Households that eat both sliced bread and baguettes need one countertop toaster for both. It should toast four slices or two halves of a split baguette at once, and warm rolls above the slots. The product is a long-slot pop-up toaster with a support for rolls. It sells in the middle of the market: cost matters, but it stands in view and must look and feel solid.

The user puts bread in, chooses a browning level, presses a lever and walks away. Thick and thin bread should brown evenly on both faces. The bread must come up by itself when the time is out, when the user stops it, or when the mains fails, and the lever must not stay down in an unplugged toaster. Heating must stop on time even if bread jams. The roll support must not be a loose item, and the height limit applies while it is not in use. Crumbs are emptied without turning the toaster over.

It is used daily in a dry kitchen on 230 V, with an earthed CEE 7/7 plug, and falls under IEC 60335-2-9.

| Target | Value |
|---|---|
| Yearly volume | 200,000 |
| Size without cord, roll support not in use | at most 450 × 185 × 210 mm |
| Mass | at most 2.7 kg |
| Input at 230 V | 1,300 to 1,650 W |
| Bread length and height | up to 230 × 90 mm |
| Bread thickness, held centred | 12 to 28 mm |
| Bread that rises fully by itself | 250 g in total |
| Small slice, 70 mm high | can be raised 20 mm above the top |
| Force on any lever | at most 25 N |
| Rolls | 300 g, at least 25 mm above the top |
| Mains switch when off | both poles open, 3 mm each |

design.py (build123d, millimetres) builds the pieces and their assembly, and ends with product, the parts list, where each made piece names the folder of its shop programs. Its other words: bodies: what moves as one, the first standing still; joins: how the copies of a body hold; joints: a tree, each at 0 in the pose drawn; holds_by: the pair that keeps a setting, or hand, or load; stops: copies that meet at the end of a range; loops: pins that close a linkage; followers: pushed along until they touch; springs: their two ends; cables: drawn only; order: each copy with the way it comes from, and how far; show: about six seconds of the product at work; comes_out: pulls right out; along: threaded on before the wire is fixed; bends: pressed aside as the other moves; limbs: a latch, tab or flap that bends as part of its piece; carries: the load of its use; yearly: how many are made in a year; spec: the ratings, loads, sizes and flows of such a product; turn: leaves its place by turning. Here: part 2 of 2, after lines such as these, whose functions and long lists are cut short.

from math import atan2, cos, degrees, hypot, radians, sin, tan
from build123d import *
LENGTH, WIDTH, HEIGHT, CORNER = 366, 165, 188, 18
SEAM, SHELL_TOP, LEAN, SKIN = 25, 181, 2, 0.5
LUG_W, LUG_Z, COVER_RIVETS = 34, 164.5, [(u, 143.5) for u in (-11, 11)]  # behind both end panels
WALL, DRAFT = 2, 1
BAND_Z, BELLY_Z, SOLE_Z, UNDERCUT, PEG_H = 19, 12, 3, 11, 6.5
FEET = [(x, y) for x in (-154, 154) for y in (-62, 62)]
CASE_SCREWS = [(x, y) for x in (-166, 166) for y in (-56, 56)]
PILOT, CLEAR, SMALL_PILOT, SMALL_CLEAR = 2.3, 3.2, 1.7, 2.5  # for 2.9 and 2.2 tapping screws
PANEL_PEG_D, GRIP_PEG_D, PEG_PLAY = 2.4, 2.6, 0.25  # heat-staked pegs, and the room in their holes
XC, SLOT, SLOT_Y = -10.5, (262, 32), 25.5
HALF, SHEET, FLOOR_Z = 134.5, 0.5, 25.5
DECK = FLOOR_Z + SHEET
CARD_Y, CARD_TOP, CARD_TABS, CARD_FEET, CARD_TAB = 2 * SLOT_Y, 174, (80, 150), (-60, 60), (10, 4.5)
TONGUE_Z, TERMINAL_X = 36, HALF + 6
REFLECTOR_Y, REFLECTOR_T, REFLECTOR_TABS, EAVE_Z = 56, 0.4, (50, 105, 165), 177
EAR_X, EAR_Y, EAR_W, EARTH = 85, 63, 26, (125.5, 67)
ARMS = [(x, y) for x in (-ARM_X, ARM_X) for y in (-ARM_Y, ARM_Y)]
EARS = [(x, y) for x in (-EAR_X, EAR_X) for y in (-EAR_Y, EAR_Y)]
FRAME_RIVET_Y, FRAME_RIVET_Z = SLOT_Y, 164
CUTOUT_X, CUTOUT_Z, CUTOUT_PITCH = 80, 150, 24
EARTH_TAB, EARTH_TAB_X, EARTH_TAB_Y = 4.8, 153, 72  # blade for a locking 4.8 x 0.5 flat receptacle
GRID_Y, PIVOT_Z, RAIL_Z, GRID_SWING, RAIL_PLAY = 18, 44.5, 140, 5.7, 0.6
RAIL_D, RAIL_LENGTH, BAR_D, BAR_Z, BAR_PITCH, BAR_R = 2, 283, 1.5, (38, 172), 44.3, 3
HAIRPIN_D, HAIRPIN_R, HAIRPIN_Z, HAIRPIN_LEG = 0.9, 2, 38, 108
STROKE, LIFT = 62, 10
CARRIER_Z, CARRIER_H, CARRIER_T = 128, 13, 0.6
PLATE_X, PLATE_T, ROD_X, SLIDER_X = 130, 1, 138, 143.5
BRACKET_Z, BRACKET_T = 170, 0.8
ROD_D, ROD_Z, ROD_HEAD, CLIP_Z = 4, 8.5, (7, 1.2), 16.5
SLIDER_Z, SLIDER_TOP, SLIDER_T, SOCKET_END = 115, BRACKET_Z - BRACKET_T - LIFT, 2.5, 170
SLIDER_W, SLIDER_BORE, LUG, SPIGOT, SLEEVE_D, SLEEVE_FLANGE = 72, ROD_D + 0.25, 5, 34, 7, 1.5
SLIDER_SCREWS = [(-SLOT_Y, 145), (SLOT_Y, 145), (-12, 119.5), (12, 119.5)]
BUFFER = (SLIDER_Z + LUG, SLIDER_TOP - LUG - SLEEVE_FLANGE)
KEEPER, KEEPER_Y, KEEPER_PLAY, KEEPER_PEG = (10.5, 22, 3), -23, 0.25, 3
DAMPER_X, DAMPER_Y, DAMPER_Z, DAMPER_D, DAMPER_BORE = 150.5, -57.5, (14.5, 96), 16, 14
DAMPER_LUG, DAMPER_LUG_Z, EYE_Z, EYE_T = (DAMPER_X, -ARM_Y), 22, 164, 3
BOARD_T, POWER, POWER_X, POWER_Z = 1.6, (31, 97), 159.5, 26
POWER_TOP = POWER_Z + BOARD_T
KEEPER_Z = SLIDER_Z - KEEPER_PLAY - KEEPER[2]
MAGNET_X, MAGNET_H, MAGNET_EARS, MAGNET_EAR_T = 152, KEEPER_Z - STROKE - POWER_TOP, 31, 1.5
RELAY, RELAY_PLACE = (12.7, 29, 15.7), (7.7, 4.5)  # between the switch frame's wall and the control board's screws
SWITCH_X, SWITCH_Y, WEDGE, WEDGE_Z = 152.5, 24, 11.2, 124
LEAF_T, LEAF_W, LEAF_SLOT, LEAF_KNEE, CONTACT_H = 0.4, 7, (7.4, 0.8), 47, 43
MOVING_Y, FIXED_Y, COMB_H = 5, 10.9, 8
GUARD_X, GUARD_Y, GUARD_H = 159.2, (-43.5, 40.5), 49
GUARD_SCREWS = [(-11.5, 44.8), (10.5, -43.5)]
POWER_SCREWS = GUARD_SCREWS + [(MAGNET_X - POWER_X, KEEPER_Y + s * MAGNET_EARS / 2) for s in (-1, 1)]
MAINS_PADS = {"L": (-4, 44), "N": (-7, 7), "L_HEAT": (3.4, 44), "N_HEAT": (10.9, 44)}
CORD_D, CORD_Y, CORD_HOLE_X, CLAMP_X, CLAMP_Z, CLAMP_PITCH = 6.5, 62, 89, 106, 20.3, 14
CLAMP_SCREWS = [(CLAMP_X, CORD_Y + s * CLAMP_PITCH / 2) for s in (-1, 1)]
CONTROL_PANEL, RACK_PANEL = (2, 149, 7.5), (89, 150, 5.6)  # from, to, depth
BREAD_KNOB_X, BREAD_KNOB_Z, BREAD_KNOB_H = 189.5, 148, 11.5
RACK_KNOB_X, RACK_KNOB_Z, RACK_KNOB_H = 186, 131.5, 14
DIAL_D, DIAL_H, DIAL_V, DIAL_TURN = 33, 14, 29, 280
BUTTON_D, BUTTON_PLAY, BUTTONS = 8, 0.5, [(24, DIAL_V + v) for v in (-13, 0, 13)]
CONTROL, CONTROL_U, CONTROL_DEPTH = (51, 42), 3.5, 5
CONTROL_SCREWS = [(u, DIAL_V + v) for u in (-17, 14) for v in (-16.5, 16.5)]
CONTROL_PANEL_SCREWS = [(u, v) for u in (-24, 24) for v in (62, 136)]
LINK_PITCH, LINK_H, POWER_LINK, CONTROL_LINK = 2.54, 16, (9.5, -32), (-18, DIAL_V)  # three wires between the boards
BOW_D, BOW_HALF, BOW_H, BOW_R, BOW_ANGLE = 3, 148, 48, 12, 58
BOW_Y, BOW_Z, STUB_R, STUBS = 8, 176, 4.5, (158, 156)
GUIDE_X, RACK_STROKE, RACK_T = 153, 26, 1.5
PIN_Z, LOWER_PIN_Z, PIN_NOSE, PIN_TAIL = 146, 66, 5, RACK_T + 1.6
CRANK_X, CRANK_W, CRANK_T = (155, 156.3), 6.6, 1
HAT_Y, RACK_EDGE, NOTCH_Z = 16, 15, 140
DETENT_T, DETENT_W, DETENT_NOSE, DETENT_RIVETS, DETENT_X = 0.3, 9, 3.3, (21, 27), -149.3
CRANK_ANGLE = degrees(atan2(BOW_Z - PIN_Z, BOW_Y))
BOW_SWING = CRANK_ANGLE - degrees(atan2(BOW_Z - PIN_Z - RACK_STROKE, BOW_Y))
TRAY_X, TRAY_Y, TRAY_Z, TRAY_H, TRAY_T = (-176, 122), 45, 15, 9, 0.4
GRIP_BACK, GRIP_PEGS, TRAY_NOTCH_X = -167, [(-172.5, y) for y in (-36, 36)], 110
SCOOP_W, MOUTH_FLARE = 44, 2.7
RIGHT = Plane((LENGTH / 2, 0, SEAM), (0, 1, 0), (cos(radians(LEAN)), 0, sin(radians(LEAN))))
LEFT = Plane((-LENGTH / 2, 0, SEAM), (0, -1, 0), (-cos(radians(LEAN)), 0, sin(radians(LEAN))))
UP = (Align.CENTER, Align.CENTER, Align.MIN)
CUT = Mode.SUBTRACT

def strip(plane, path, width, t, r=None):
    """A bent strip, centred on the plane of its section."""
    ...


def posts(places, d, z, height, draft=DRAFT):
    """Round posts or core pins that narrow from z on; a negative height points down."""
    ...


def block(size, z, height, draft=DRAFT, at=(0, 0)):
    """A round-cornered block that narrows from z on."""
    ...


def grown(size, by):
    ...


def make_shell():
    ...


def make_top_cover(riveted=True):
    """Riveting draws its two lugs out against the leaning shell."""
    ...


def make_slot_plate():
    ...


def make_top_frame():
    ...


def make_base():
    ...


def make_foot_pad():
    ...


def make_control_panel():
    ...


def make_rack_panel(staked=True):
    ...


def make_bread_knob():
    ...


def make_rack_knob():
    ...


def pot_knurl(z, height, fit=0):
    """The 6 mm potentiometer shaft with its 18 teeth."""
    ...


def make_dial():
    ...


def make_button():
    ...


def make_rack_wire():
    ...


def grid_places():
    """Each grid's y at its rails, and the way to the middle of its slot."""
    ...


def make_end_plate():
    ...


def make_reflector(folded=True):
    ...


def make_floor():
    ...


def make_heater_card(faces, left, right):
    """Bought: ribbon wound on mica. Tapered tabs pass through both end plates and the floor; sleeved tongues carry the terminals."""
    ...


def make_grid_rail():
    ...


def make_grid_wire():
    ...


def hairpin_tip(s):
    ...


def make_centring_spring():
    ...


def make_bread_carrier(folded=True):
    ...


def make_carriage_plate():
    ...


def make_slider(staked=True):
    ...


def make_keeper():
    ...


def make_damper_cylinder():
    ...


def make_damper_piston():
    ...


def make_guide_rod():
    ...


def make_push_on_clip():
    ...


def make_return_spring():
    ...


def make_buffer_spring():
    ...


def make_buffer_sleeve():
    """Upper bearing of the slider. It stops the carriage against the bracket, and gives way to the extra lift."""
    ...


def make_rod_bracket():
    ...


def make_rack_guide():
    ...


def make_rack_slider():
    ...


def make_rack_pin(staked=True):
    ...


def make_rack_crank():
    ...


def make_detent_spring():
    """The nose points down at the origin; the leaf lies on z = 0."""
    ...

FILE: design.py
def make_crumb_tray():
    t, (near, far) = TRAY_T, TRAY_X
    side, start = TRAY_Y - t / 2, GRIP_BACK + 0.5
    with BuildPart() as p:
        add(strip(Plane.XZ, [(near, t / 2), (far - t / 2, t / 2), (far - t / 2, TRAY_H - 2)], 2 * TRAY_Y - 4, t))
        walls = [(-side, TRAY_H), (-side, t / 2), (side, t / 2), (side, TRAY_H)]
        add(strip(Plane.YZ.offset((start + far - 2) / 2), walls, far - 2 - start, t))
        with BuildSketch(Plane.XZ):  # notch and lead-in for the detent
            with Locations((TRAY_NOTCH_X, TRAY_H), (far - 2, TRAY_H)):
                Polygon((-2.7, 0), (0, -1.5), (2.7, 0), align=None)
        extrude(amount=TRAY_Y, mode=CUT)
        add(posts(GRIP_PEGS, GRIP_PEG_D + PEG_PLAY, 0, t, 0), mode=CUT)
        add(block((20, SCOOP_W, 3), 0, t, 0, (GRIP_BACK - 11.8, 0)), mode=CUT)  # lets a finger into the grip
    return p.part


def grip_body(inset):
    size = (GRIP_BACK + LENGTH / 2, 2 * TRAY_Y, 2.5)
    return block(grown(size, -inset), TRAY_T, SEAM - TRAY_Z - TRAY_T - 0.5 - inset, at=(GRIP_BACK - size[0] / 2, 0))


def finger_room():
    return block((12, 2 * TRAY_Y + 8, 1), BAND_Z - TRAY_Z, -5, -3, (-LENGTH / 2, 0))

def make_tray_grip(staked=True):
    with BuildPart() as p:
        add(grip_body(0))
        add(grip_body(1.8), mode=CUT)
        add(finger_room(), mode=CUT)
        add(posts(GRIP_PEGS, 4.6, 8, TRAY_T - 8, 0.5))
        add(posts(GRIP_PEGS, GRIP_PEG_D, TRAY_T, -TRAY_T if staked else -TRAY_T - 1.7, 0))
        if staked:
            add(posts(GRIP_PEGS, 4.1, 0, -0.7, 0))
    return p.part


def make_cord_clamp():
    with BuildPart() as p:
        add(block((8, CLAMP_PITCH + 8, 3), 0, 2.5))
        add(block((2, CORD_D, 0.5), 0, -1, 10))
        add(posts([(0, s * CLAMP_PITCH / 2) for s in (-1, 1)], CLEAR, 0, 2.5, 0), mode=CUT)
    return p.part


def leaf(body):
    """Gives a switch leaf its solder tab, the shoulders that stand on the switch frame and the hole for its contact."""
    with BuildPart() as p:
        add(body)
        Box(LEAF_W, LEAF_T, 6)
        with Locations((0, 0, COMB_H)):
            Box(LEAF_W + 2, LEAF_T, 1.5, align=UP)
        with Locations((0, 0, CONTACT_H)):
            Cylinder(0.8, 2, rotation=(90, 0, 0), mode=CUT)
    return p.part


def make_moving_leaf():
    return leaf(strip(Plane.YZ, [(0, 0), (0, LEAF_KNEE), (1.7, LEAF_KNEE + 3)], LEAF_W, LEAF_T, 2 * LEAF_T))


def make_fixed_leaf():
    return leaf(Box(LEAF_W, LEAF_T, CONTACT_H + 3, align=UP))


def make_contact():
    with BuildPart() as p:
        Cylinder(1.5, 1, align=UP)
        fillet(p.edges().sort_by(Axis.Z)[-1], 0.5)
        add(posts([(0, 0)], 1.6, 0, -LEAF_T, 0))
        add(posts([(0, 0)], 2.4, -LEAF_T, -0.3, 0))
    return p.part


def leaf_slots():
    return [(SWITCH_X - POWER_X, SWITCH_Y + s * y) for y in (MOVING_Y, FIXED_Y) for s in (1, -1)]


def make_switch_frame():
    """Holds the four leaves upright, and walls them and the magnet off from the wires."""
    x, wall, (front, rear) = SWITCH_X - POWER_X, GUARD_X - POWER_X, GUARD_Y
    with BuildPart() as p:
        add(block((WALL, rear - front, 0.6), 0, GUARD_H, 0.5, (wall, (front + rear) / 2)))
        for y, length in ((front, 13), (rear, 24)):
            add(block((length, WALL, 0.6), 0, GUARD_H, 0.5, (wall + WALL / 2 + 0.1 - length / 2, y)))
        with BuildSketch():  # ears for two of the board's screws
            for place, root in zip(GUARD_SCREWS, ((GUARD_SCREWS[0][0], rear + 2.5), (wall + 2.5, front))):
                SlotCenterPoint((Vector(place) + Vector(root)) / 2, place, 6.4)
            with Locations(*GUARD_SCREWS):
                Circle(CLEAR / 2, mode=CUT)
        extrude(amount=MAGNET_EAR_T)
        for s in (-1, 1):
            add(block((LEAF_W + 5, FIXED_Y - MOVING_Y + 5.4, 1), 0, COMB_H, at=(x + 0.5, SWITCH_Y + s * (MOVING_Y + FIXED_Y) / 2)))
        with BuildSketch(), Locations((x, SWITCH_Y)), PolarLocations(0, 2), Locations((0, MOVING_Y), (0, FIXED_Y)):  # each leaf is pinched between three staggered ribs
            grip, edge = LEAF_T / 2 - 0.02, LEAF_W / 2 + 0.1
            half = [(0.5, -grip), (0.5, -1), (edge, -1), (edge, grip), (2.2, grip), (2.2, 1)]
            Polygon(*half, *[(-u, v) for u, v in half[::-1]], align=None)
        extrude(amount=COMB_H, mode=CUT)
    return p.part


def make_power_board():
    with BuildPart() as p:
        add(block((*POWER, 2), 0, BOARD_T, 0))
        add(posts(POWER_SCREWS, CLEAR, 0, BOARD_T, 0), mode=CUT)
        with BuildSketch(), Locations(*leaf_slots()):
            SlotOverall(*LEAF_SLOT)
        extrude(amount=BOARD_T, mode=CUT)
    return p.part


def make_control_board():
    with BuildPart() as p:
        add(block((*CONTROL, 2), 0, BOARD_T, 0, (CONTROL_U, DIAL_V)))
        add(posts(CONTROL_SCREWS, SMALL_CLEAR, 0, BOARD_T, 0), mode=CUT)
        add(posts([(u, DIAL_V - 0.5) for u in (-4.4, 4.4)], 2, 0, BOARD_T, 0), mode=CUT)  # for the potentiometer's lugs
    return p.part


def make_magnet():
    """Bought: the core stands on the strap that forms its ears, clear of the board's copper."""
    with BuildPart() as p:
        with BuildSketch():
            SlotCenterToCenter(MAGNET_EARS, 6.6, rotation=90)
            with GridLocations(0, MAGNET_EARS, 1, 2):
                Circle(CLEAR / 2, mode=CUT)
        extrude(amount=MAGNET_EAR_T)
        with Locations((0, 0, MAGNET_EAR_T)):
            Box(9, 18, 3, align=UP)
            with GridLocations(0, 14, 1, 2):
                Box(9, 4, MAGNET_H - MAGNET_EAR_T, align=UP)
        with Locations((0, 7, 3)):
            Box(11, 9, MAGNET_H - 6, align=UP)
    return p.part


def make_relay():
    """Bought: opens both poles when the carriage is jammed."""
    return block((*RELAY[:2], 0.5), 0, RELAY[2], 0)


def make_potentiometer():
    with BuildPart() as p:
        Box(10, 11, 6.8, align=UP)
        add(posts([(0, 0)], 6.1, 1, 6, 0), mode=CUT)
    return p.part


def make_pot_shaft():
    with BuildPart() as p:
        add(posts([(0, 0)], 6, 1, 12, 0))
        add(pot_knurl(13, 12))
        add(block((1, 7, 0.1), 25, -7, 0), mode=CUT)  # the slit lets the teeth spring
    return p.part


def make_key_switch():
    with BuildPart() as p:
        Box(6, 6, 3.5, align=UP)
        add(posts([(0, 0)], 3.6, 1.7, 2, 0), mode=CUT)
    return p.part


def make_key_plunger():
    return posts([(0, 0)], 3.5, 2, 5, 0)


def make_cutout():
    with BuildPart() as p:
        with BuildSketch():
            SlotOverall(CUTOUT_PITCH + 7, 8)
            with GridLocations(CUTOUT_PITCH, 0, 2, 1):
                Circle(1.55, mode=CUT)
        extrude(amount=0.5)
        Cylinder(8, 10, align=UP)
        with Locations((0, 0, 10)), GridLocations(0, 10, 1, 2):
            Box(4.8, 0.8, 5, align=UP)
    return p.part


def make_ring_terminal():
    with BuildPart() as p:
        with BuildSketch():
            Circle(4)
            Rectangle(12, 3.5, align=(Align.MAX, Align.CENTER))
            Circle(2.15, mode=CUT)
        extrude(amount=0.8)
        with Locations((-10, 0, 1.75)):
            Cylinder(1.75, 5, rotation=(0, 90, 0))
    return p.part


def make_receptacle():
    with BuildPart() as p:
        Box(5.7, 2.3, 7, align=UP)
        Box(EARTH_TAB, SKIN - 0.04, 7, align=UP, mode=CUT)
        add(posts([(0, 0)], 3.2, 0, -8, 0))
    return p.part


def make_lock_washer():
    with BuildPart() as p:
        Cylinder(4, 0.5, align=UP)
        Hole(2.15)
    return p.part


def make_link_connector():
    return block((5.8, 3 * LINK_PITCH + 0.6, 0.3), 0, LINK_H, 0)


def make_plug():
    """CEE 7/7: pins of 4.8 at 19 centres."""
    with BuildPart() as p:
        Cylinder(18, 18, align=UP)
        with Locations((0, 0, 18)):
            Cone(15, 5, 30, align=UP)
        add(posts([(-9.5, 0), (9.5, 0)], 4.8, 0, -19, 0))
    return p.part


def make_screw(d, length, head, high, point):
    with BuildPart() as p:
        with BuildSketch(Plane.XZ):
            tip = [(d / 2, 0.8 * d - length), (d / 10, -length)] if point else [(d / 2, -length)]
            Polygon((0, high), (head / 3, high), (head / 2, 0.55 * high), (head / 2, 0), (d / 2, 0), *tip, (0, -length), align=None)
        revolve()
    return p.part


def make_nut(d, across, high, pilot=0):
    with BuildPart() as p:
        with BuildSketch():
            RegularPolygon(across / 2, 6, major_radius=False)
        extrude(amount=high)
        if pilot:
            add(posts([(0, 0)], pilot, 0, -SKIN, 0))
        Hole(d / 2)
    return p.part


def make_rivet(d, grip):
    with BuildPart() as p:
        with BuildSketch(Plane.XZ):
            with BuildLine():
                Polyline((0.875 * d, 0), (d / 2, 0), (d / 2, -grip), (0.875 * d, -grip))
                TangentArc((0, 0.6 * d), (0.875 * d, 0), tangent=(1, 0))
                TangentArc((0, -grip - 0.6 * d), (0.875 * d, -grip), tangent=(1, 0))
                Line((0, 0.6 * d), (0, -grip - 0.6 * d))
            make_face()
        revolve()
    return p.part


def facing(x, y, z, way, across=None):
    """Puts a piece at a point with its z axis along way."""
    return Plane(origin=(x, y, z), x_dir=across, z_dir=way).location

X, Y, Z, BACK_X, BACK_Y, DOWN = (1, 0, 0), (0, 1, 0), (0, 0, 1), (-1, 0, 0), (0, -1, 0), (0, 0, -1)
CHAMBER, TURNED, ON_RIGHT = Pos(XC, 0, 0), Rot(0, 0, 180), RIGHT.location

FACE_X = XC + HALF + SHEET  # outside of the right end plate
LEAVES = {"Moving leaf-1": (1, MOVING_Y), "Moving leaf-2": (-1, MOVING_Y), "Fixed leaf-1": (1, FIXED_Y), "Fixed leaf-2": (-1, FIXED_Y)}
PLUG = (10, 118, 18)

if __name__ == "__main__":
    screw, case_screw = make_screw(2.9, 9.5, 5.5, 2.4, True), make_screw(3, 8, 5.6, 2.4, False)
    short_screw, foot_rivet = make_screw(2.9, 6.5, 5.5, 2.4, True), make_rivet(3, REFLECTOR_T + SHEET)
    small_screw, ring_terminal = make_screw(2.2, 6.5, 4.2, 1.8, True), make_ring_terminal()
    pad, wire, plate, reflector = make_foot_pad(), make_rack_wire(), make_end_plate(), make_reflector()
    rail, bar, hairpin, carrier = make_grid_rail(), make_grid_wire(), make_centring_spring(), make_bread_carrier()
    pin, crank, detent, contact = make_rack_pin(), make_rack_crank(), make_detent_spring(), make_contact()
    moving, fixed, button, key, plunger = make_moving_leaf(), make_fixed_leaf(), make_button(), make_key_switch(), make_key_plunger()
    flip, sides = Rot(180, 0, 0), (Pos(), TURNED)
    on_board = ON_RIGHT * Pos(0, 0, -CONTROL_DEPTH)
    rack_detent = facing(XC + DETENT_X, -HAT_Y - BRACKET_T, NOTCH_Z, BACK_Y, DOWN)
    tray_detent = Pos(TRAY_NOTCH_X, -TRAY_Y, DECK)
    assembly = Compound(children=[
        Pos() * make_base(),  # Base-1
        *[Pos(x, y) * pad for x, y in FEET],  # Foot pad
        Pos() * make_shell(),  # Shell-1
        Pos() * make_top_cover(),  # Top cover-1
        *[end.location * Pos(u, v) * make_rivet(2, 2 * SKIN) for end in (RIGHT, LEFT) for u, v in COVER_RIVETS],  # Cover rivet
        CHAMBER * make_slot_plate(),  # Slot plate-1
        CHAMBER * make_top_frame(),  # Top frame-1
        ON_RIGHT * make_control_panel(),  # Control panel-1
        LEFT.location * make_rack_panel(),  # Rack panel-1
        facing(BREAD_KNOB_X, 0, BREAD_KNOB_Z, X, Y) * make_bread_knob(),  # Bread knob-1
        facing(-RACK_KNOB_X, 0, RACK_KNOB_Z, BACK_X, BACK_Y) * make_rack_knob(),  # Rack knob-1
        ON_RIGHT * Pos(0, DIAL_V, CONTROL_PANEL[2] + 0.5) * make_dial(),  # Dial-1
        *[ON_RIGHT * Pos(u, v) * button for u, v in BUTTONS],  # Button
        Pos(XC, -BOW_Y, BOW_Z) * Rot(180 - BOW_ANGLE, 0, 0) * wire,  # Rack wire-1
        Pos(XC, BOW_Y, BOW_Z) * Rot(BOW_ANGLE, 0, 0) * wire,  # Rack wire-2
        Pos(XC, 0, FLOOR_Z) * make_floor(),  # Floor-1
        *[CHAMBER * side * Pos(HALF, 0) * plate for side in sides],  # End plate
        *[CHAMBER * side * Pos(0, REFLECTOR_Y) * reflector for side in sides],  # Reflector
        *[Pos(XC + x, y, DECK + REFLECTOR_T) * foot_rivet for x, y in EARS],  # Foot rivet
        Pos(XC, CARD_Y) * make_heater_card([-1], [4], [0]),  # Rear heater-1
        CHAMBER * make_heater_card([-1, 1], [-4, 4], []),  # Middle heater-1
        Pos(XC, -CARD_Y) * make_heater_card([1], [-4], [0]),  # Front heater-1
        *[facing(XC - HALF - 4, y, z, X) * rail for y, s in grid_places() for z in (PIVOT_Z, RAIL_Z)],  # Grid rail
        *[facing(XC, y + s * (RAIL_D + BAR_D) / 2, 0, BACK_Y, X) * bar for y, s in grid_places()],  # Grid wire
        *[facing(FACE_X + HAIRPIN_D / 2, y, HAIRPIN_Z, X, Y) * hairpin for y in (-SLOT_Y, SLOT_Y)],  # Centring spring
        *[facing(FACE_X + HAIRPIN_D, y, HAIRPIN_Z, X) * make_rivet(3, HAIRPIN_D + SHEET) for y in (-SLOT_Y, SLOT_Y)],  # Spring rivet
        *[Pos(XC, y, CARRIER_Z) * carrier for y in (-SLOT_Y, SLOT_Y)],  # Bread carrier
        facing(PLATE_X, 0, 0, X, Y) * make_carriage_plate(),  # Carriage plate-1
        facing(SLIDER_X, 0, 0, X, Y) * make_slider(),  # Slider-1
        *[facing(PLATE_X + PLATE_T + WALL, y, z, X) * short_screw for y, z in SLIDER_SCREWS],  # Slider screw
        Pos(MAGNET_X, KEEPER_Y, KEEPER_Z) * make_keeper(),  # Keeper-1
        Pos(DAMPER_X, DAMPER_Y) * make_damper_cylinder(),  # Damper cylinder-1
        Pos(DAMPER_X, DAMPER_Y) * make_damper_piston(),  # Damper piston-1
        Pos(*DAMPER_LUG, DAMPER_LUG_Z + WALL) * screw,  # Damper screw-1
        facing(DAMPER_X + EYE_T / 2, DAMPER_Y, EYE_Z, X) * screw,  # Damper screw-2
        Pos(ROD_X, 0, ROD_Z) * make_guide_rod(),  # Guide rod-1
        Pos(ROD_X, 0, CLIP_Z) * make_push_on_clip(),  # Rod clip-1
        Pos(ROD_X, 0, CLIP_Z) * make_return_spring(),  # Return spring-1
        Pos(ROD_X, 0, BUFFER[0]) * make_buffer_spring(),  # Buffer spring-1
        Pos(ROD_X, 0, SLIDER_TOP - LUG) * make_buffer_sleeve(),  # Buffer sleeve-1
        CHAMBER * make_rod_bracket(),  # Rod bracket-1
        CHAMBER * make_rack_guide(),  # Rack guide-1
        *[CHAMBER * side * facing(HALF + 2 * SHEET + BRACKET_T, y, FRAME_RIVET_Z, X) * make_rivet(3, 2 * SHEET + BRACKET_T) for side in sides for y in (-FRAME_RIVET_Y, FRAME_RIVET_Y)],  # Frame rivet
        CHAMBER * make_rack_slider(),  # Rack slider-1
        *[facing(XC - GUIDE_X + 0.15, 0, z, BACK_X) * pin for z in (PIN_Z, LOWER_PIN_Z)],  # Rack pin
        Pos(XC - CRANK_X[0], -BOW_Y, BOW_Z) * Rot(-CRANK_ANGLE, 0, 0) * facing(0, 0, 0, BACK_X, Y) * crank,  # Rack crank-1
        Pos(XC - CRANK_X[1], BOW_Y, BOW_Z) * Rot(CRANK_ANGLE, 0, 0) * facing(0, 0, 0, BACK_X, BACK_Y) * crank,  # Rack crank-2
        *[place * detent for place in (rack_detent, tray_detent)],  # Detent spring
        *[rack_detent * Pos(-x, 0, DETENT_T) * make_rivet(2, DETENT_T + BRACKET_T) for x in DETENT_RIVETS],  # Guide rivet
        *[tray_detent * Pos(-x, 0, DETENT_T) * make_rivet(2, DETENT_T + SHEET) for x in DETENT_RIVETS],  # Floor rivet
        Pos(0, 0, TRAY_Z) * make_crumb_tray(),  # Crumb tray-1
        Pos(0, 0, TRAY_Z) * make_tray_grip(),  # Tray grip-1
        Pos(POWER_X, 0, POWER_Z) * make_power_board(),  # Power board-1
        Pos(POWER_X, 0, POWER_TOP) * make_switch_frame(),  # Switch frame-1
        Pos(MAGNET_X, KEEPER_Y, POWER_TOP) * make_magnet(),  # Holding magnet-1
        Pos(POWER_X, 0, POWER_TOP) * Pos(RELAY_PLACE) * make_relay(),  # Relay-1
        Pos(POWER_X, 0, POWER_TOP) * Pos(POWER_LINK) * make_link_connector(),  # Link connector-1
        *[Pos(SWITCH_X, SWITCH_Y, POWER_TOP) * side * Pos(0, MOVING_Y) * moving for side in sides],  # Moving leaf
        *[Pos(SWITCH_X, SWITCH_Y, POWER_TOP) * side * Pos(0, FIXED_Y) * fixed for side in sides],  # Fixed leaf
        *[Pos(SWITCH_X, SWITCH_Y, POWER_TOP) * side * facing(0, y + way[1] * LEAF_T / 2, CONTACT_H, way) * contact for y, way in ((MOVING_Y, Y), (FIXED_Y, BACK_Y)) for side in sides],  # Contact
        on_board * Pos(0, 0, -BOARD_T) * make_control_board(),  # Control board-1
        on_board * Pos(0, DIAL_V) * make_potentiometer(),  # Potentiometer-1
        on_board * Pos(0, DIAL_V) * make_pot_shaft(),  # Potentiometer shaft-1
        *[on_board * Pos(u, v) * key for u, v in BUTTONS],  # Key switch
        *[on_board * Pos(u, v) * plunger for u, v in BUTTONS],  # Key plunger
        *[on_board * Pos(u, v, -BOARD_T) * flip * small_screw for u, v in CONTROL_SCREWS],  # Control screw
        *[ON_RIGHT * Pos(u, v, -SKIN) * flip * small_screw for u, v in CONTROL_PANEL_SCREWS],  # Panel screw
        *[Pos(x, y, SEAM + SKIN) * make_nut(3, 7.5, 2.5, 4.47) for x, y in CASE_SCREWS],  # Weld nut
        *[Pos(x, y, SEAM - WALL) * flip * case_screw for x, y in CASE_SCREWS],  # Case screw
        *[Pos(XC + x, y, DECK) * screw for x, y in ARMS],  # Chamber screw
        *[Pos(POWER_X + x, y, POWER_TOP + MAGNET_EAR_T) * screw for x, y in POWER_SCREWS],  # Board screw
        Pos(CLAMP_X, CORD_Y, CLAMP_Z) * make_cord_clamp(),  # Cord clamp-1
        *[Pos(x, y, CLAMP_Z + 2.5) * screw for x, y in CLAMP_SCREWS],  # Clamp screw
        CHAMBER * Pos(*EARTH, FLOOR_Z) * flip * make_screw(4, 8, 8, 3.1, False),  # Earth screw-1
        *[CHAMBER * Pos(*EARTH, DECK + 0.8 * n) * side * ring_terminal for n, side in enumerate(sides)],  # Earth terminal
        CHAMBER * Pos(*EARTH, DECK + 1.6) * make_lock_washer(),  # Earth washer-1
        CHAMBER * Pos(*EARTH, DECK + 2.1) * make_nut(4, 7, 3.2),  # Earth nut-1
        facing(EARTH_TAB_X, EARTH_TAB_Y, SEAM + SKIN / 2, Y, X) * make_receptacle(),  # Earth receptacle-1
        facing(XC + CUTOUT_X, REFLECTOR_Y + REFLECTOR_T / 2, CUTOUT_Z, Y, X) * make_cutout(),  # Thermal cut-out-1
        *[facing(XC + CUTOUT_X + s * CUTOUT_PITCH / 2, REFLECTOR_Y + REFLECTOR_T / 2 + 0.5, CUTOUT_Z, Y) * make_rivet(3, REFLECTOR_T + 0.5) for s in (-1, 1)],  # Cut-out rivet
        facing(*PLUG, X, Y) * make_plug(),  # Plug-1
    ])


def copies(name, *numbers):
    return [f"{name}-{n}" for n in numbers]


def made(name, material, finish, **more):
    return {name: {"folder": name.lower().replace(" ", "_"), "material": material, "finish": finish, **more}}


def bought(name, what, finish=None, material=None, **more):
    return {name: {"bought": what, **({"finish": finish, "material": material} if finish else {}), **more}}


def put(names, way=None, travel=30):
    return {"put": [names] if isinstance(names, str) else names, **({"from": way, "travel": travel} if way else {})}


def group(name, *steps):
    return {"group": name, "steps": list(steps)}


def lead(colour, *through, d=2.2):
    return {"d": d, "finish": colour, "through": [["frame", point, way] for point, way in through]}


def cord(y, z):
    floor = BELLY_Z + WALL + CORD_D / 2
    run = [((PLUG[0] + 48, *PLUG[1:]), X), ((88, 104, 4), BACK_Y), ((72, 82, 4), BACK_Y), ((79, CORD_Y + 1, 7), (1, -0.2, 0.5)), ((CLAMP_X - 6, CORD_Y, floor), X), ((CLAMP_X + 8, CORD_Y, floor), X)]
    return [(Vector(point) + Vector(-way[1] * y, way[0] * y, z), way) for point, way in run]


def board_pad(name, way=DOWN):
    return (POWER_X + MAINS_PADS[name][0], MAINS_PADS[name][1], POWER_TOP if way == DOWN else POWER_Z), way


def terminal(end, y, z, way):
    """A heater card's terminal at the left (-1) or right (1) end, left along way."""
    return (XC + end * TERMINAL_X, y + 2 * way[1], TONGUE_Z + z), way


def reached(point, way):
    return point, tuple(-v for v in way)


COATED = "galvanised steel DX51D"
LINING = "stainless steel 430"
STAINLESS, DARK = "stainless steel 304", "#3a3a3e plastic"
OUT, IN, OUT_LEFT = tuple(RIGHT.z_dir), tuple(-RIGHT.z_dir), tuple(LEFT.z_dir)
GRIDS = {f"grid {k + 1}": (copies("Grid rail", 2 * k + 1, 2 * k + 2), copies("Grid wire", k + 1), y, s) for k, (y, s) in enumerate(grid_places())}
DAMPER = "air damper 16 x 72 stroke, one-way: 6 N at 0.2 m/s on the pull, free on the push, to 120 C"
POT, KEY = "potentiometer 10k linear, 9 mm, 280 degrees, insulated 6 mm knurled and slit shaft", "tactile switch 6 x 6 x 7"

product = {
    "name": "Long-slot toaster with bun rack",
    "yearly": 200000,
    "pieces": {
        **made("Base", "PP V0", "#2c2c30 plastic"),
        **made("Foot pad", "rubber EPDM", "black rubber"),
        **made("Shell", "stainless steel 430", "stainless steel"),
        **made("Top cover", STAINLESS, "polished stainless steel", set=True),
        **made("Slot plate", STAINLESS, "polished stainless steel"),
        **made("Top frame", "stainless steel 430", "stainless steel"),
        **made("Control panel", "PC V0", DARK),
        **made("Rack panel", "PC V0", DARK, set=True),
        **made("Bread knob", "PC", DARK),
        **made("Rack knob", "PC", DARK),
        **made("Dial", "ABS", DARK),
        **made("Button", "PC V0", "clear"),
        **made("Rack wire", STAINLESS, "polished stainless steel"),
        **made("Floor", LINING, "stainless steel"),
        **made("End plate", LINING, "stainless steel"),
        **made("Reflector", LINING, "stainless steel", set=True),
        **made("Grid rail", STAINLESS, "stainless steel"),
        **made("Grid wire", STAINLESS, "stainless steel"),
        **made("Centring spring", "stainless spring steel 301", "stainless steel", flexible=True),
        **made("Bread carrier", "stainless steel 430", "stainless steel", set=True),
        **made("Carriage plate", COATED, "zinc steel"),
        **made("Slider", "PBT-GF30 V0", "grey plastic", set=True),
        **made("Keeper", "steel DC01", "zinc steel"),
        **made("Guide rod", "steel C45", "nickel"),
        **made("Return spring", "spring steel", "spring steel"),
        **made("Buffer spring", "spring steel", "spring steel"),
        **made("Buffer sleeve", "PPS-GF40", "black plastic"),
        **made("Rod bracket", COATED, "zinc steel"),
        **made("Rack guide", COATED, "zinc steel"),
        **made("Rack slider", COATED, "zinc steel"),
        **made("Rack pin", "cold-heading steel C10C", "zinc steel", set=True),
        **made("Rack crank", STAINLESS, "stainless steel"),
        **made("Detent spring", "stainless spring steel 301", "stainless steel", flexible=True),
        **made("Crumb tray", LINING, "stainless steel"),
        **made("Tray grip", "PP", "#2c2c30 plastic", set=True),
        **made("Cord clamp", "PA6 V0", "white plastic"),
        **made("Moving leaf", "phosphor bronze", "phosphor bronze", flexible=True),
        **made("Fixed leaf", "phosphor bronze", "phosphor bronze", flexible=True),
        **made("Switch frame", "PBT-GF30 V0", "black plastic"),
        **made("Power board", "FR4", "green"),
        **made("Control board", "FR4", "green"),
        **bought("Rear heater", "mica heater card 9 ohm, 368 W in a 230 V series set", "#9a9488 paint", "mica", grams=55),
        **bought("Middle heater", "mica heater card 18 ohm, 735 W in a 230 V series set", "#9a9488 paint", "mica", grams=62),
        **bought("Front heater", "mica heater card 9 ohm, 368 W in a 230 V series set", "#9a9488 paint", "mica", grams=55),
        **bought("Thermal cut-out", "ceramic disc thermostat 250 V 10 A, one-shot thermal cut-out", "stainless steel", "steel", grams=6),  # opens at 330 C; the reflector works at up to 280 C
        **bought("Holding magnet", "holding electromagnet 48 V 0.45 W, 40 N, class F 155 C, yoke with two ears", "zinc steel", "steel", grams=18),
        **bought("Relay", "two-pole relay 250 V 8 A, contacts normally open, coil 48 V 0.4 W, 29 x 12.7 x 15.7, to 85 C", "black plastic", "plastic", grams=13),
        **bought("Damper cylinder", DAMPER, "black plastic", "PBT-GF30", grams=7),
        **bought("Damper piston", DAMPER, "black plastic", "PBT-GF30", grams=2),
        **bought("Contact", "silver contact rivet 3 x 1", "silver", "silver", grams=0.1, set=True),
        **bought("Potentiometer", POT, "black plastic", "plastic", grams=2),
        **bought("Potentiometer shaft", POT, "black plastic", "plastic", grams=1),
        **bought("Key switch", KEY, "black plastic", "plastic", grams=0.3),
        **bought("Key plunger", KEY, "black plastic", "plastic", grams=0.1),
        **bought("Plug", "mains plug CEE 7/7 250 V 16 A with earth, on rubber cord 3 x 0.75 mm2", "black plastic", "PVC", grams=45),
        **bought("Earth terminal", "ring terminal M4", "brass", "brass", grams=0.6),
        **bought("Earth receptacle", "flat receptacle terminal 4.8 x 0.5, locking push-on clip", "brass", "brass", grams=0.4),
        **bought("Earth washer", "serrated lock washer DIN 6798 A M4", "stainless steel", STAINLESS, grams=0.1),
        **bought("Link connector", "board connector, 3 ways at 2.54: header with its plug", "white plastic", "PA6 V0", grams=0.6),
        **bought("Rod clip", "push-on clip for a 4 mm shaft", "spring steel", "spring steel", grams=0.2),
        **bought("Earth screw", "ISO7045 M4x8"),
        **bought("Earth nut", "ISO4032 M4"),
        **{f"{name} screw": {"bought": "TAPPING 2.9x9.5"} for name in ("Damper", "Chamber", "Board", "Clamp")},
        **bought("Slider screw", "TAPPING 2.9x6.5"),
        **bought("Case screw", "ISO7045 M3x8"),
        **bought("Weld nut", "hexagon weld nut DIN 929 M3, A2", "stainless steel", STAINLESS, grams=0.8, threads=[{"male": False, "d": 3, "pitch": 0.5, "from": [0, 0, -SKIN], "to": [0, 0, 2.5]}]),
        **{f"{name} screw": {"bought": "TAPPING 2.2x6.5"} for name in ("Panel", "Control")},
        **bought("Frame rivet", "RIVET 3x1.8", "stainless steel", STAINLESS),
        **bought("Spring rivet", "RIVET 3x1.4", "stainless steel", STAINLESS),
        **bought("Cut-out rivet", "RIVET 3x0.9", "stainless steel", STAINLESS),
        **bought("Foot rivet", "RIVET 3x0.9", "stainless steel", STAINLESS),
        **bought("Cover rivet", "RIVET 2x1", "stainless steel", STAINLESS),
        **bought("Floor rivet", "RIVET 2x0.8", "stainless steel", STAINLESS),
        **bought("Guide rivet", "RIVET 2x1.1"),
    },

    "bodies": {
        "frame": ["Base-1"],
        "carriage": ["Slider-1", "Carriage plate-1", "Bread knob-1", "Damper piston-1", "Damper screw-2", *copies("Bread carrier", 1, 2), *copies("Slider screw", 1, 2, 3, 4)],
        "keeper": ["Keeper-1"],
        "buffer": ["Buffer sleeve-1"],
        "rack lever": ["Rack slider-1", "Rack knob-1", "Rack pin-1", "Rack pin-2"],
        "front bow": ["Rack wire-1", "Rack crank-1"],
        "rear bow": ["Rack wire-2", "Rack crank-2"],
        **{name: rails + bars for name, (rails, bars, y, s) in GRIDS.items()},
        "dial": ["Dial-1", "Potentiometer shaft-1"],
        **{f"button {n}": [f"Button-{n}", f"Key plunger-{n}"] for n in (1, 2, 3)},
        "tray": ["Crumb tray-1", "Tray grip-1"],
    },

    "joins": [
        *[[pad, "Base-1", "snap"] for pad in copies("Foot pad", 1, 2, 3, 4)],
        ["Slot plate-1", "Top frame-1", "weld"],  # spot welds on the four ears, hidden under the cover
        *[[nut, "Shell-1", "weld"] for nut in copies("Weld nut", 1, 2, 3, 4)],  # projection welds
        *[[bar, rail, "weld"] for rails, bars, y, s in GRIDS.values() for bar in bars for rail in rails],  # resistance welds
        *[[f"Rack crank-{n}", f"Rack wire-{n}", "weld"] for n in (1, 2)],
        *[[f"Reflector-{n}", f"End plate-{m}", "stake"] for n in (1, 2) for m in (1, 2)],  # folded tabs
        *[[f"Bread carrier-{n}", "Carriage plate-1", "stake"] for n in (1, 2)],  # folded tabs
        *[[f"Rack pin-{n}", "Rack slider-1", "stake"] for n in (1, 2)],
        ["Tray grip-1", "Crumb tray-1", "stake"], ["Rack panel-1", "Shell-1", "stake"],
        ["Rod clip-1", "Guide rod-1", "clamp"], ["Earth receptacle-1", "Shell-1", "clamp"], ["Bread knob-1", "Slider-1", "snap"],
        ["Rack knob-1", "Rack slider-1", "press"],  # driven onto the arm's barbs, and pulled off for service
        ["Dial-1", "Potentiometer shaft-1", "press"],
        *[[f"Button-{n}", f"Key plunger-{n}", "press"] for n in (1, 2, 3)],
        *[[f"Contact-{n + 1}", name, "stake"] for n, name in enumerate(LEAVES)],
        *[[name, "Switch frame-1", "press"] for name in LEAVES],
        *[[name, "Power board-1", "solder"] for name in (*LEAVES, "Holding magnet-1", "Relay-1", "Link connector-1")],
        *[[name, "Control board-1", "solder"] for name in ("Potentiometer-1", *copies("Key switch", 1, 2, 3))],
    ],
    "joints": [
        {"name": "lever", "type": "slide", "on": "frame", "moves": "carriage", "at": [ROD_X, 0, SLIDER_Z], "axis": DOWN, "range": [-LIFT, STROKE]},
        {"name": "keeper", "type": "ball", "on": "carriage", "moves": "keeper", "at": [MAGNET_X, KEEPER_Y, KEEPER_Z + KEEPER[2] / 2], "axis": Z, "range": {"tilt": [-2, 2], "lean": [-2, 2], "turn": [-3, 3]}},
        {"name": "buffer", "type": "slide", "on": "carriage", "moves": "buffer", "at": [ROD_X, 0, SLIDER_TOP], "axis": DOWN, "range": [0, LIFT]},
        {"name": "rack", "type": "slide", "on": "frame", "moves": "rack lever", "at": [XC - GUIDE_X, 0, PIN_Z], "axis": Z, "range": [0, RACK_STROKE], "holds_by": ["Detent spring-1", "Rack slider-1"]},
        *[{"name": name, "type": "hinge", "on": "frame", "moves": name, "at": [XC, s * BOW_Y, BOW_Z], "axis": [-s, 0, 0], "range": [0, BOW_SWING]} for name, s in (("front bow", -1), ("rear bow", 1))],
        *[{"name": name, "type": "hinge", "on": "frame", "moves": name, "at": [XC, y, PIVOT_Z], "axis": [-s, 0, 0], "range": [0, GRID_SWING]} for name, (rails, bars, y, s) in GRIDS.items()],
        {"name": "dial", "type": "hinge", "on": "frame", "moves": "dial", "at": RIGHT.from_local_coords((0, DIAL_V, 0)), "axis": OUT, "range": [-DIAL_TURN / 2, DIAL_TURN / 2]},
        *[{"name": f"button {n + 1}", "type": "slide", "on": "frame", "moves": f"button {n + 1}", "at": RIGHT.from_local_coords((u, v, 0)), "axis": IN, "range": [0, 0.25]} for n, (u, v) in enumerate(BUTTONS)],
        {"name": "tray", "type": "slide", "on": "frame", "moves": "tray", "at": [0, 0, TRAY_Z], "axis": BACK_X, "range": [0, 310], "comes_out": True, "holds_by": ["Detent spring-2", "Crumb tray-1"]},
    ],
    "stops": [
        {"joint": "lever", "at": STROKE, "between": ["Keeper-1", "Holding magnet-1"]},
        {"joint": "lever", "at": -LIFT, "between": ["Slider-1", "Rod bracket-1"]},
        {"joint": "buffer", "at": 0, "between": ["Buffer sleeve-1", "Slider-1"]},
        {"joint": "rack", "at": 0, "between": ["Rack knob-1", "Rack panel-1"]},
        {"joint": "rack", "at": RACK_STROKE, "between": ["Rack knob-1", "Rack panel-1"]},
        {"joint": "tray", "at": 0, "between": ["Crumb tray-1", "Base-1"]},
    ],
    "loops": [{"between": [name, "rack lever"], "type": "slot", "at": [XC - x - CRANK_T / 2, 0, PIN_Z], "axis": X, "along": [0, s * cos(radians(CRANK_ANGLE)), -sin(radians(CRANK_ANGLE))]} for name, x, s in zip(("front bow", "rear bow"), CRANK_X, (1, -1))],
    "limbs": [{"name": name.lower(), "of": name, "box": [[-5, -3, COMB_H + 2], [5, 3, LEAF_KNEE + 5]], "at": [SWITCH_X, SWITCH_Y + s * y, POWER_TOP + COMB_H + 2], "axis": [-s, 0, 0], "range": [0, 10.5 if y == MOVING_Y else 4.5], "with": [f"Contact-{n + 1}"]} for n, (name, (s, y)) in enumerate(LEAVES.items())],
    "followers": [
        {"joint": "buffer", "between": ["Buffer sleeve-1", "Rod bracket-1"], "toward": -1},
        *[{"joint": name, "between": [rails[1], "Carriage plate-1"], "toward": 1} for name, (rails, bars, y, s) in GRIDS.items()],
        *[{"joint": f"moving leaf-{n}", "between": [f"moving leaf-{n}", "Slider-1"], "toward": -1} for n in (1, 2)],
        *[{"joint": f"fixed leaf-{n}", "between": [f"Contact-{n + 2}", f"Contact-{n}"], "toward": -1} for n in (1, 2)],
    ],
    "bends": [["Detent spring-1", "Rack slider-1"], ["Detent spring-2", "Crumb tray-1"]],
    "springs": [
        {"copy": "Return spring-1", "from": ["frame", [ROD_X, 0, CLIP_Z]], "to": ["carriage", [ROD_X, 0, SLIDER_Z]]},
        {"copy": "Buffer spring-1", "from": ["carriage", [ROD_X, 0, BUFFER[0]]], "to": ["buffer", [ROD_X, 0, BUFFER[1]]]},
        *[{"copy": f"Centring spring-{n + 1}", **{end: [f"grid {2 * n + k}", [FACE_X + HAIRPIN_D / 2, y + hairpin_tip(s)[0], HAIRPIN_Z + hairpin_tip(s)[1]]] for end, k, s in (("from", 1, -1), ("to", 2, 1))}} for n, y in enumerate((-SLOT_Y, SLOT_Y))],
    ],
    "cables": [
        lead("black rubber", *cord(0, 0), d=CORD_D),
        # The cord's cores reach the power board from below
        lead("brown rubber", *cord(0, 1.5), ((134, 56, 19), (1, -0.3, 0)), ((150, 51, 18), (1, -0.4, 0)), board_pad("L", Z)),
        lead("blue rubber", *cord(-1.4, -0.8), ((134, 59, 16), (1, -0.2, 0)), ((152, 54, 17), (1, -0.5, 0)), ((160, 42, 18), BACK_Y), ((155, 16, 18), (-0.3, -1, 0)), board_pad("N", Z)),
        lead("green-yellow rubber", *cord(1.4, -0.8), ((122, 71, 19), Y), ((112, 77, 24), BACK_X), ((96, 72, 28), BACK_Y), ((XC + EARTH[0] - 12.5, EARTH[1], DECK + 1.75), X)),
        # The shell's earth lead and the wires between the boards are plugged in just before the case is seated; their loops lie outside the switch frame's walls
        lead("green-yellow silicone", ((XC + EARTH[0] + 12.5, EARTH[1], DECK + 2.55), X), ((135, 68, 42), (0.3, 0, 1)), ((146, 66, 58), X), ((154, 57, 42), DOWN), ((EARTH_TAB_X, EARTH_TAB_Y - 8, SEAM + SKIN / 2), Y)),
        lead("white glass sleeving", ((XC + CUTOUT_X, REFLECTOR_Y + 14, CUTOUT_Z + 5), X), ((122, 70, 120), (0.2, 0, -1)), ((132, 58, 55), (0.5, -0.4, -1)), ((154, 47, 41), X), board_pad("L_HEAT")),
        lead("white glass sleeving", ((XC + CUTOUT_X, REFLECTOR_Y + 14, CUTOUT_Z - 5), X), ((116, 69, 115), (0.2, 0, -1)), ((127, 64, 48), (0.2, -0.2, -1)), reached(*terminal(1, CARD_Y, 0, Y))),
        lead("white glass sleeving", terminal(-1, CARD_Y, 4, BACK_Y), reached(*terminal(-1, 0, 4, Y))),
        lead("white glass sleeving", terminal(-1, 0, -4, BACK_Y), reached(*terminal(-1, -CARD_Y, -4, Y))),
        # The neutral lead passes under the middle card's tongue, behind the rib that keeps it from the return spring
        lead("white glass sleeving", terminal(1, -CARD_Y, 0, Y), ((128.5, -38, 27), (-0.1, 0.5, -1)), ((127.5, -26, 17), Y), ((127.5, 32, 17), Y), ((130, 44, 26), (0.5, 0.5, 1)), ((140, 47, 35), X), ((160, 49, 37), X), board_pad("N_HEAT")),
        *[lead(colour, ((POWER_X + POWER_LINK[0], POWER_LINK[1] + k * LINK_PITCH, POWER_TOP + LINK_H), Z), ((168 + 1.3 * k, -38, 62), Z), ((167 + 1.3 * k, -28, 73), Y), ((166 + 1.3 * k, -19, 63), DOWN),
               (RIGHT.from_local_coords((CONTROL_LINK[0], CONTROL_LINK[1] + k * LINK_PITCH, -CONTROL_DEPTH - BOARD_T)), OUT), d=1.2) for k, colour in zip((-1, 0, 1), ("red silicone", "yellow silicone", "black silicone"))],
    ],
    "order": [
        *[group(name, put(rails), put(bars, (0, s, 0), 10)) for name, (rails, bars, y, s) in GRIDS.items()],
        group("right end", put("End plate-1"), put(copies("Centring spring", 1, 2), X), put(copies("Spring rivet", 1, 2), X)),
        group("rear wall", put("Reflector-1"), put("Thermal cut-out-1", Y), put(copies("Cut-out rivet", 1, 2), Y)),
        # Rod, springs and slider are one unit: the return spring is fed onto the rod, and the clip holds it there
        group("slider", put("Slider-1"), put("Keeper-1", DOWN), {"put": ["Buffer sleeve-1"], "path": [[0, 0, -17], [-20, 0, 0]]}, put("Buffer spring-1", BACK_X),
              put("Rod bracket-1", Z), put("Guide rod-1", Z, 180), put("Return spring-1", DOWN, 120), put("Rod clip-1", DOWN)),
        group("top", put("Slot plate-1"), put("Top frame-1", DOWN)),
        group("rack drive", put("Rack guide-1"), put("Rack slider-1", X), put(copies("Rack pin", 1, 2), BACK_X), put("Detent spring-1", BACK_Y), put(copies("Guide rivet", 1, 2), BACK_Y)),
        # The floor locates the cards and reflectors before the end plates go on
        group("chamber", put("Floor-1"), put("Detent spring-2", Z), put(copies("Floor rivet", 1, 2), Z),
              put("Earth screw-1", DOWN), put("Earth terminal-1", Z), put("Earth terminal-2", Z), put("Earth washer-1", Z), put("Earth nut-1", Z),
              put(["Rear heater-1", "Middle heater-1", "Front heater-1"], Z), put("Reflector-2", Z), put("@rear wall", Z), put(copies("Foot rivet", 1, 2, 3, 4), Z), put("End plate-2", BACK_X),
              *[put(f"@{name}", X, 300) for name in GRIDS], put(copies("Bread carrier", 1, 2), X, 300), put("@right end", X), put("Carriage plate-1", X), put("@top", Z, 40),
              put(copies("Rack wire", 1, 2), Z), put("@slider", X), put(copies("Frame rivet", 1, 2), X), put(copies("Slider screw", 1, 2, 3, 4), X),
              put("@rack drive", BACK_X), put(copies("Frame rivet", 3, 4), BACK_X), put("Rack crank-1", BACK_X), put("Rack crank-2", BACK_X)),
        *[group(name.lower(), put(name), put(f"Contact-{n + 1}", (0, s if y == MOVING_Y else -s, 0), 5)) for n, (name, (s, y)) in enumerate(LEAVES.items())],
        group("power", put("Power board-1"), put(["Switch frame-1", "Holding magnet-1", "Relay-1", "Link connector-1"], Z), *[put(f"@{name.lower()}", Z, 60) for name in LEAVES]),
        group("control", put("Control board-1"), put(["Potentiometer-1", "Potentiometer shaft-1"], OUT), *[put([f"Key switch-{n}", f"Key plunger-{n}"], OUT) for n in (1, 2, 3)], put(copies("Button", 1, 2, 3), OUT)),
        group("panel", put("Control panel-1"), put("@control", IN), put(copies("Control screw", 1, 2, 3, 4), IN)),
        group("case", put("Shell-1"), put(copies("Weld nut", 1, 2, 3, 4), Z), put("Top cover-1", Z), put(copies("Cover rivet", 1, 2), OUT), put(copies("Cover rivet", 3, 4), OUT_LEFT),
              put("@panel", OUT), put(copies("Panel screw", 1, 2, 3, 4), IN), put("Rack panel-1", OUT_LEFT), put("Earth receptacle-1", BACK_Y, 12)),
        group("tray", put("Crumb tray-1"), put("Tray grip-1", Z)),
        put("Base-1"), put(copies("Foot pad", 1, 2, 3, 4), DOWN), put("Plug-1", Y), put("Cord clamp-1", Z), put(copies("Clamp screw", 1, 2), Z),
        put("@power", Z), put(copies("Board screw", 1, 2, 3, 4), Z, 60), put(["Damper cylinder-1", "Damper piston-1"], Z), put("Damper screw-1", Z),
        put("@chamber", Z, 170), put(copies("Chamber screw", 1, 2, 3, 4), Z), put("Damper screw-2", X),
        put("@case", Z, 210), put(copies("Case screw", 1, 2, 3, 4), DOWN), put("Bread knob-1", X, 45), put("Rack knob-1", BACK_X), put("Dial-1", OUT), put("@tray", BACK_X, 320),
    ],
    "show": [
        {"move": {"rack": RACK_STROKE}, "seconds": 1}, {"move": {"dial": 80}, "seconds": 0.7}, {"move": {"lever": STROKE}, "seconds": 1},
        {"light": True, "seconds": 1.3}, {"light": False, "seconds": 0.1}, {"move": {"lever": 0}, "seconds": 0.4}, {"move": {"lever": -LIFT}, "seconds": 0.4},
        {"move": {"lever": 0}, "seconds": 0.3}, {"move": {"rack": 0}, "seconds": 1},
    ],
    "carries": [{"on": copies("Rack wire", 1, 2), "newtons": 3}, {"on": copies("Bread carrier", 1, 2), "newtons": 1.5}],
    "spec": {"volts": 230, "watts": 1470, "grams": 2440, "size": [404, None, None], "hot": {f"{name} heater-1": 400 for name in ("Rear", "Middle", "Front")},  # the cards; their ribbon glows at about 750 C
             "work": [{"drive": "rack", "by": "finger", "out": "front bow", "travel": 48}]},
}
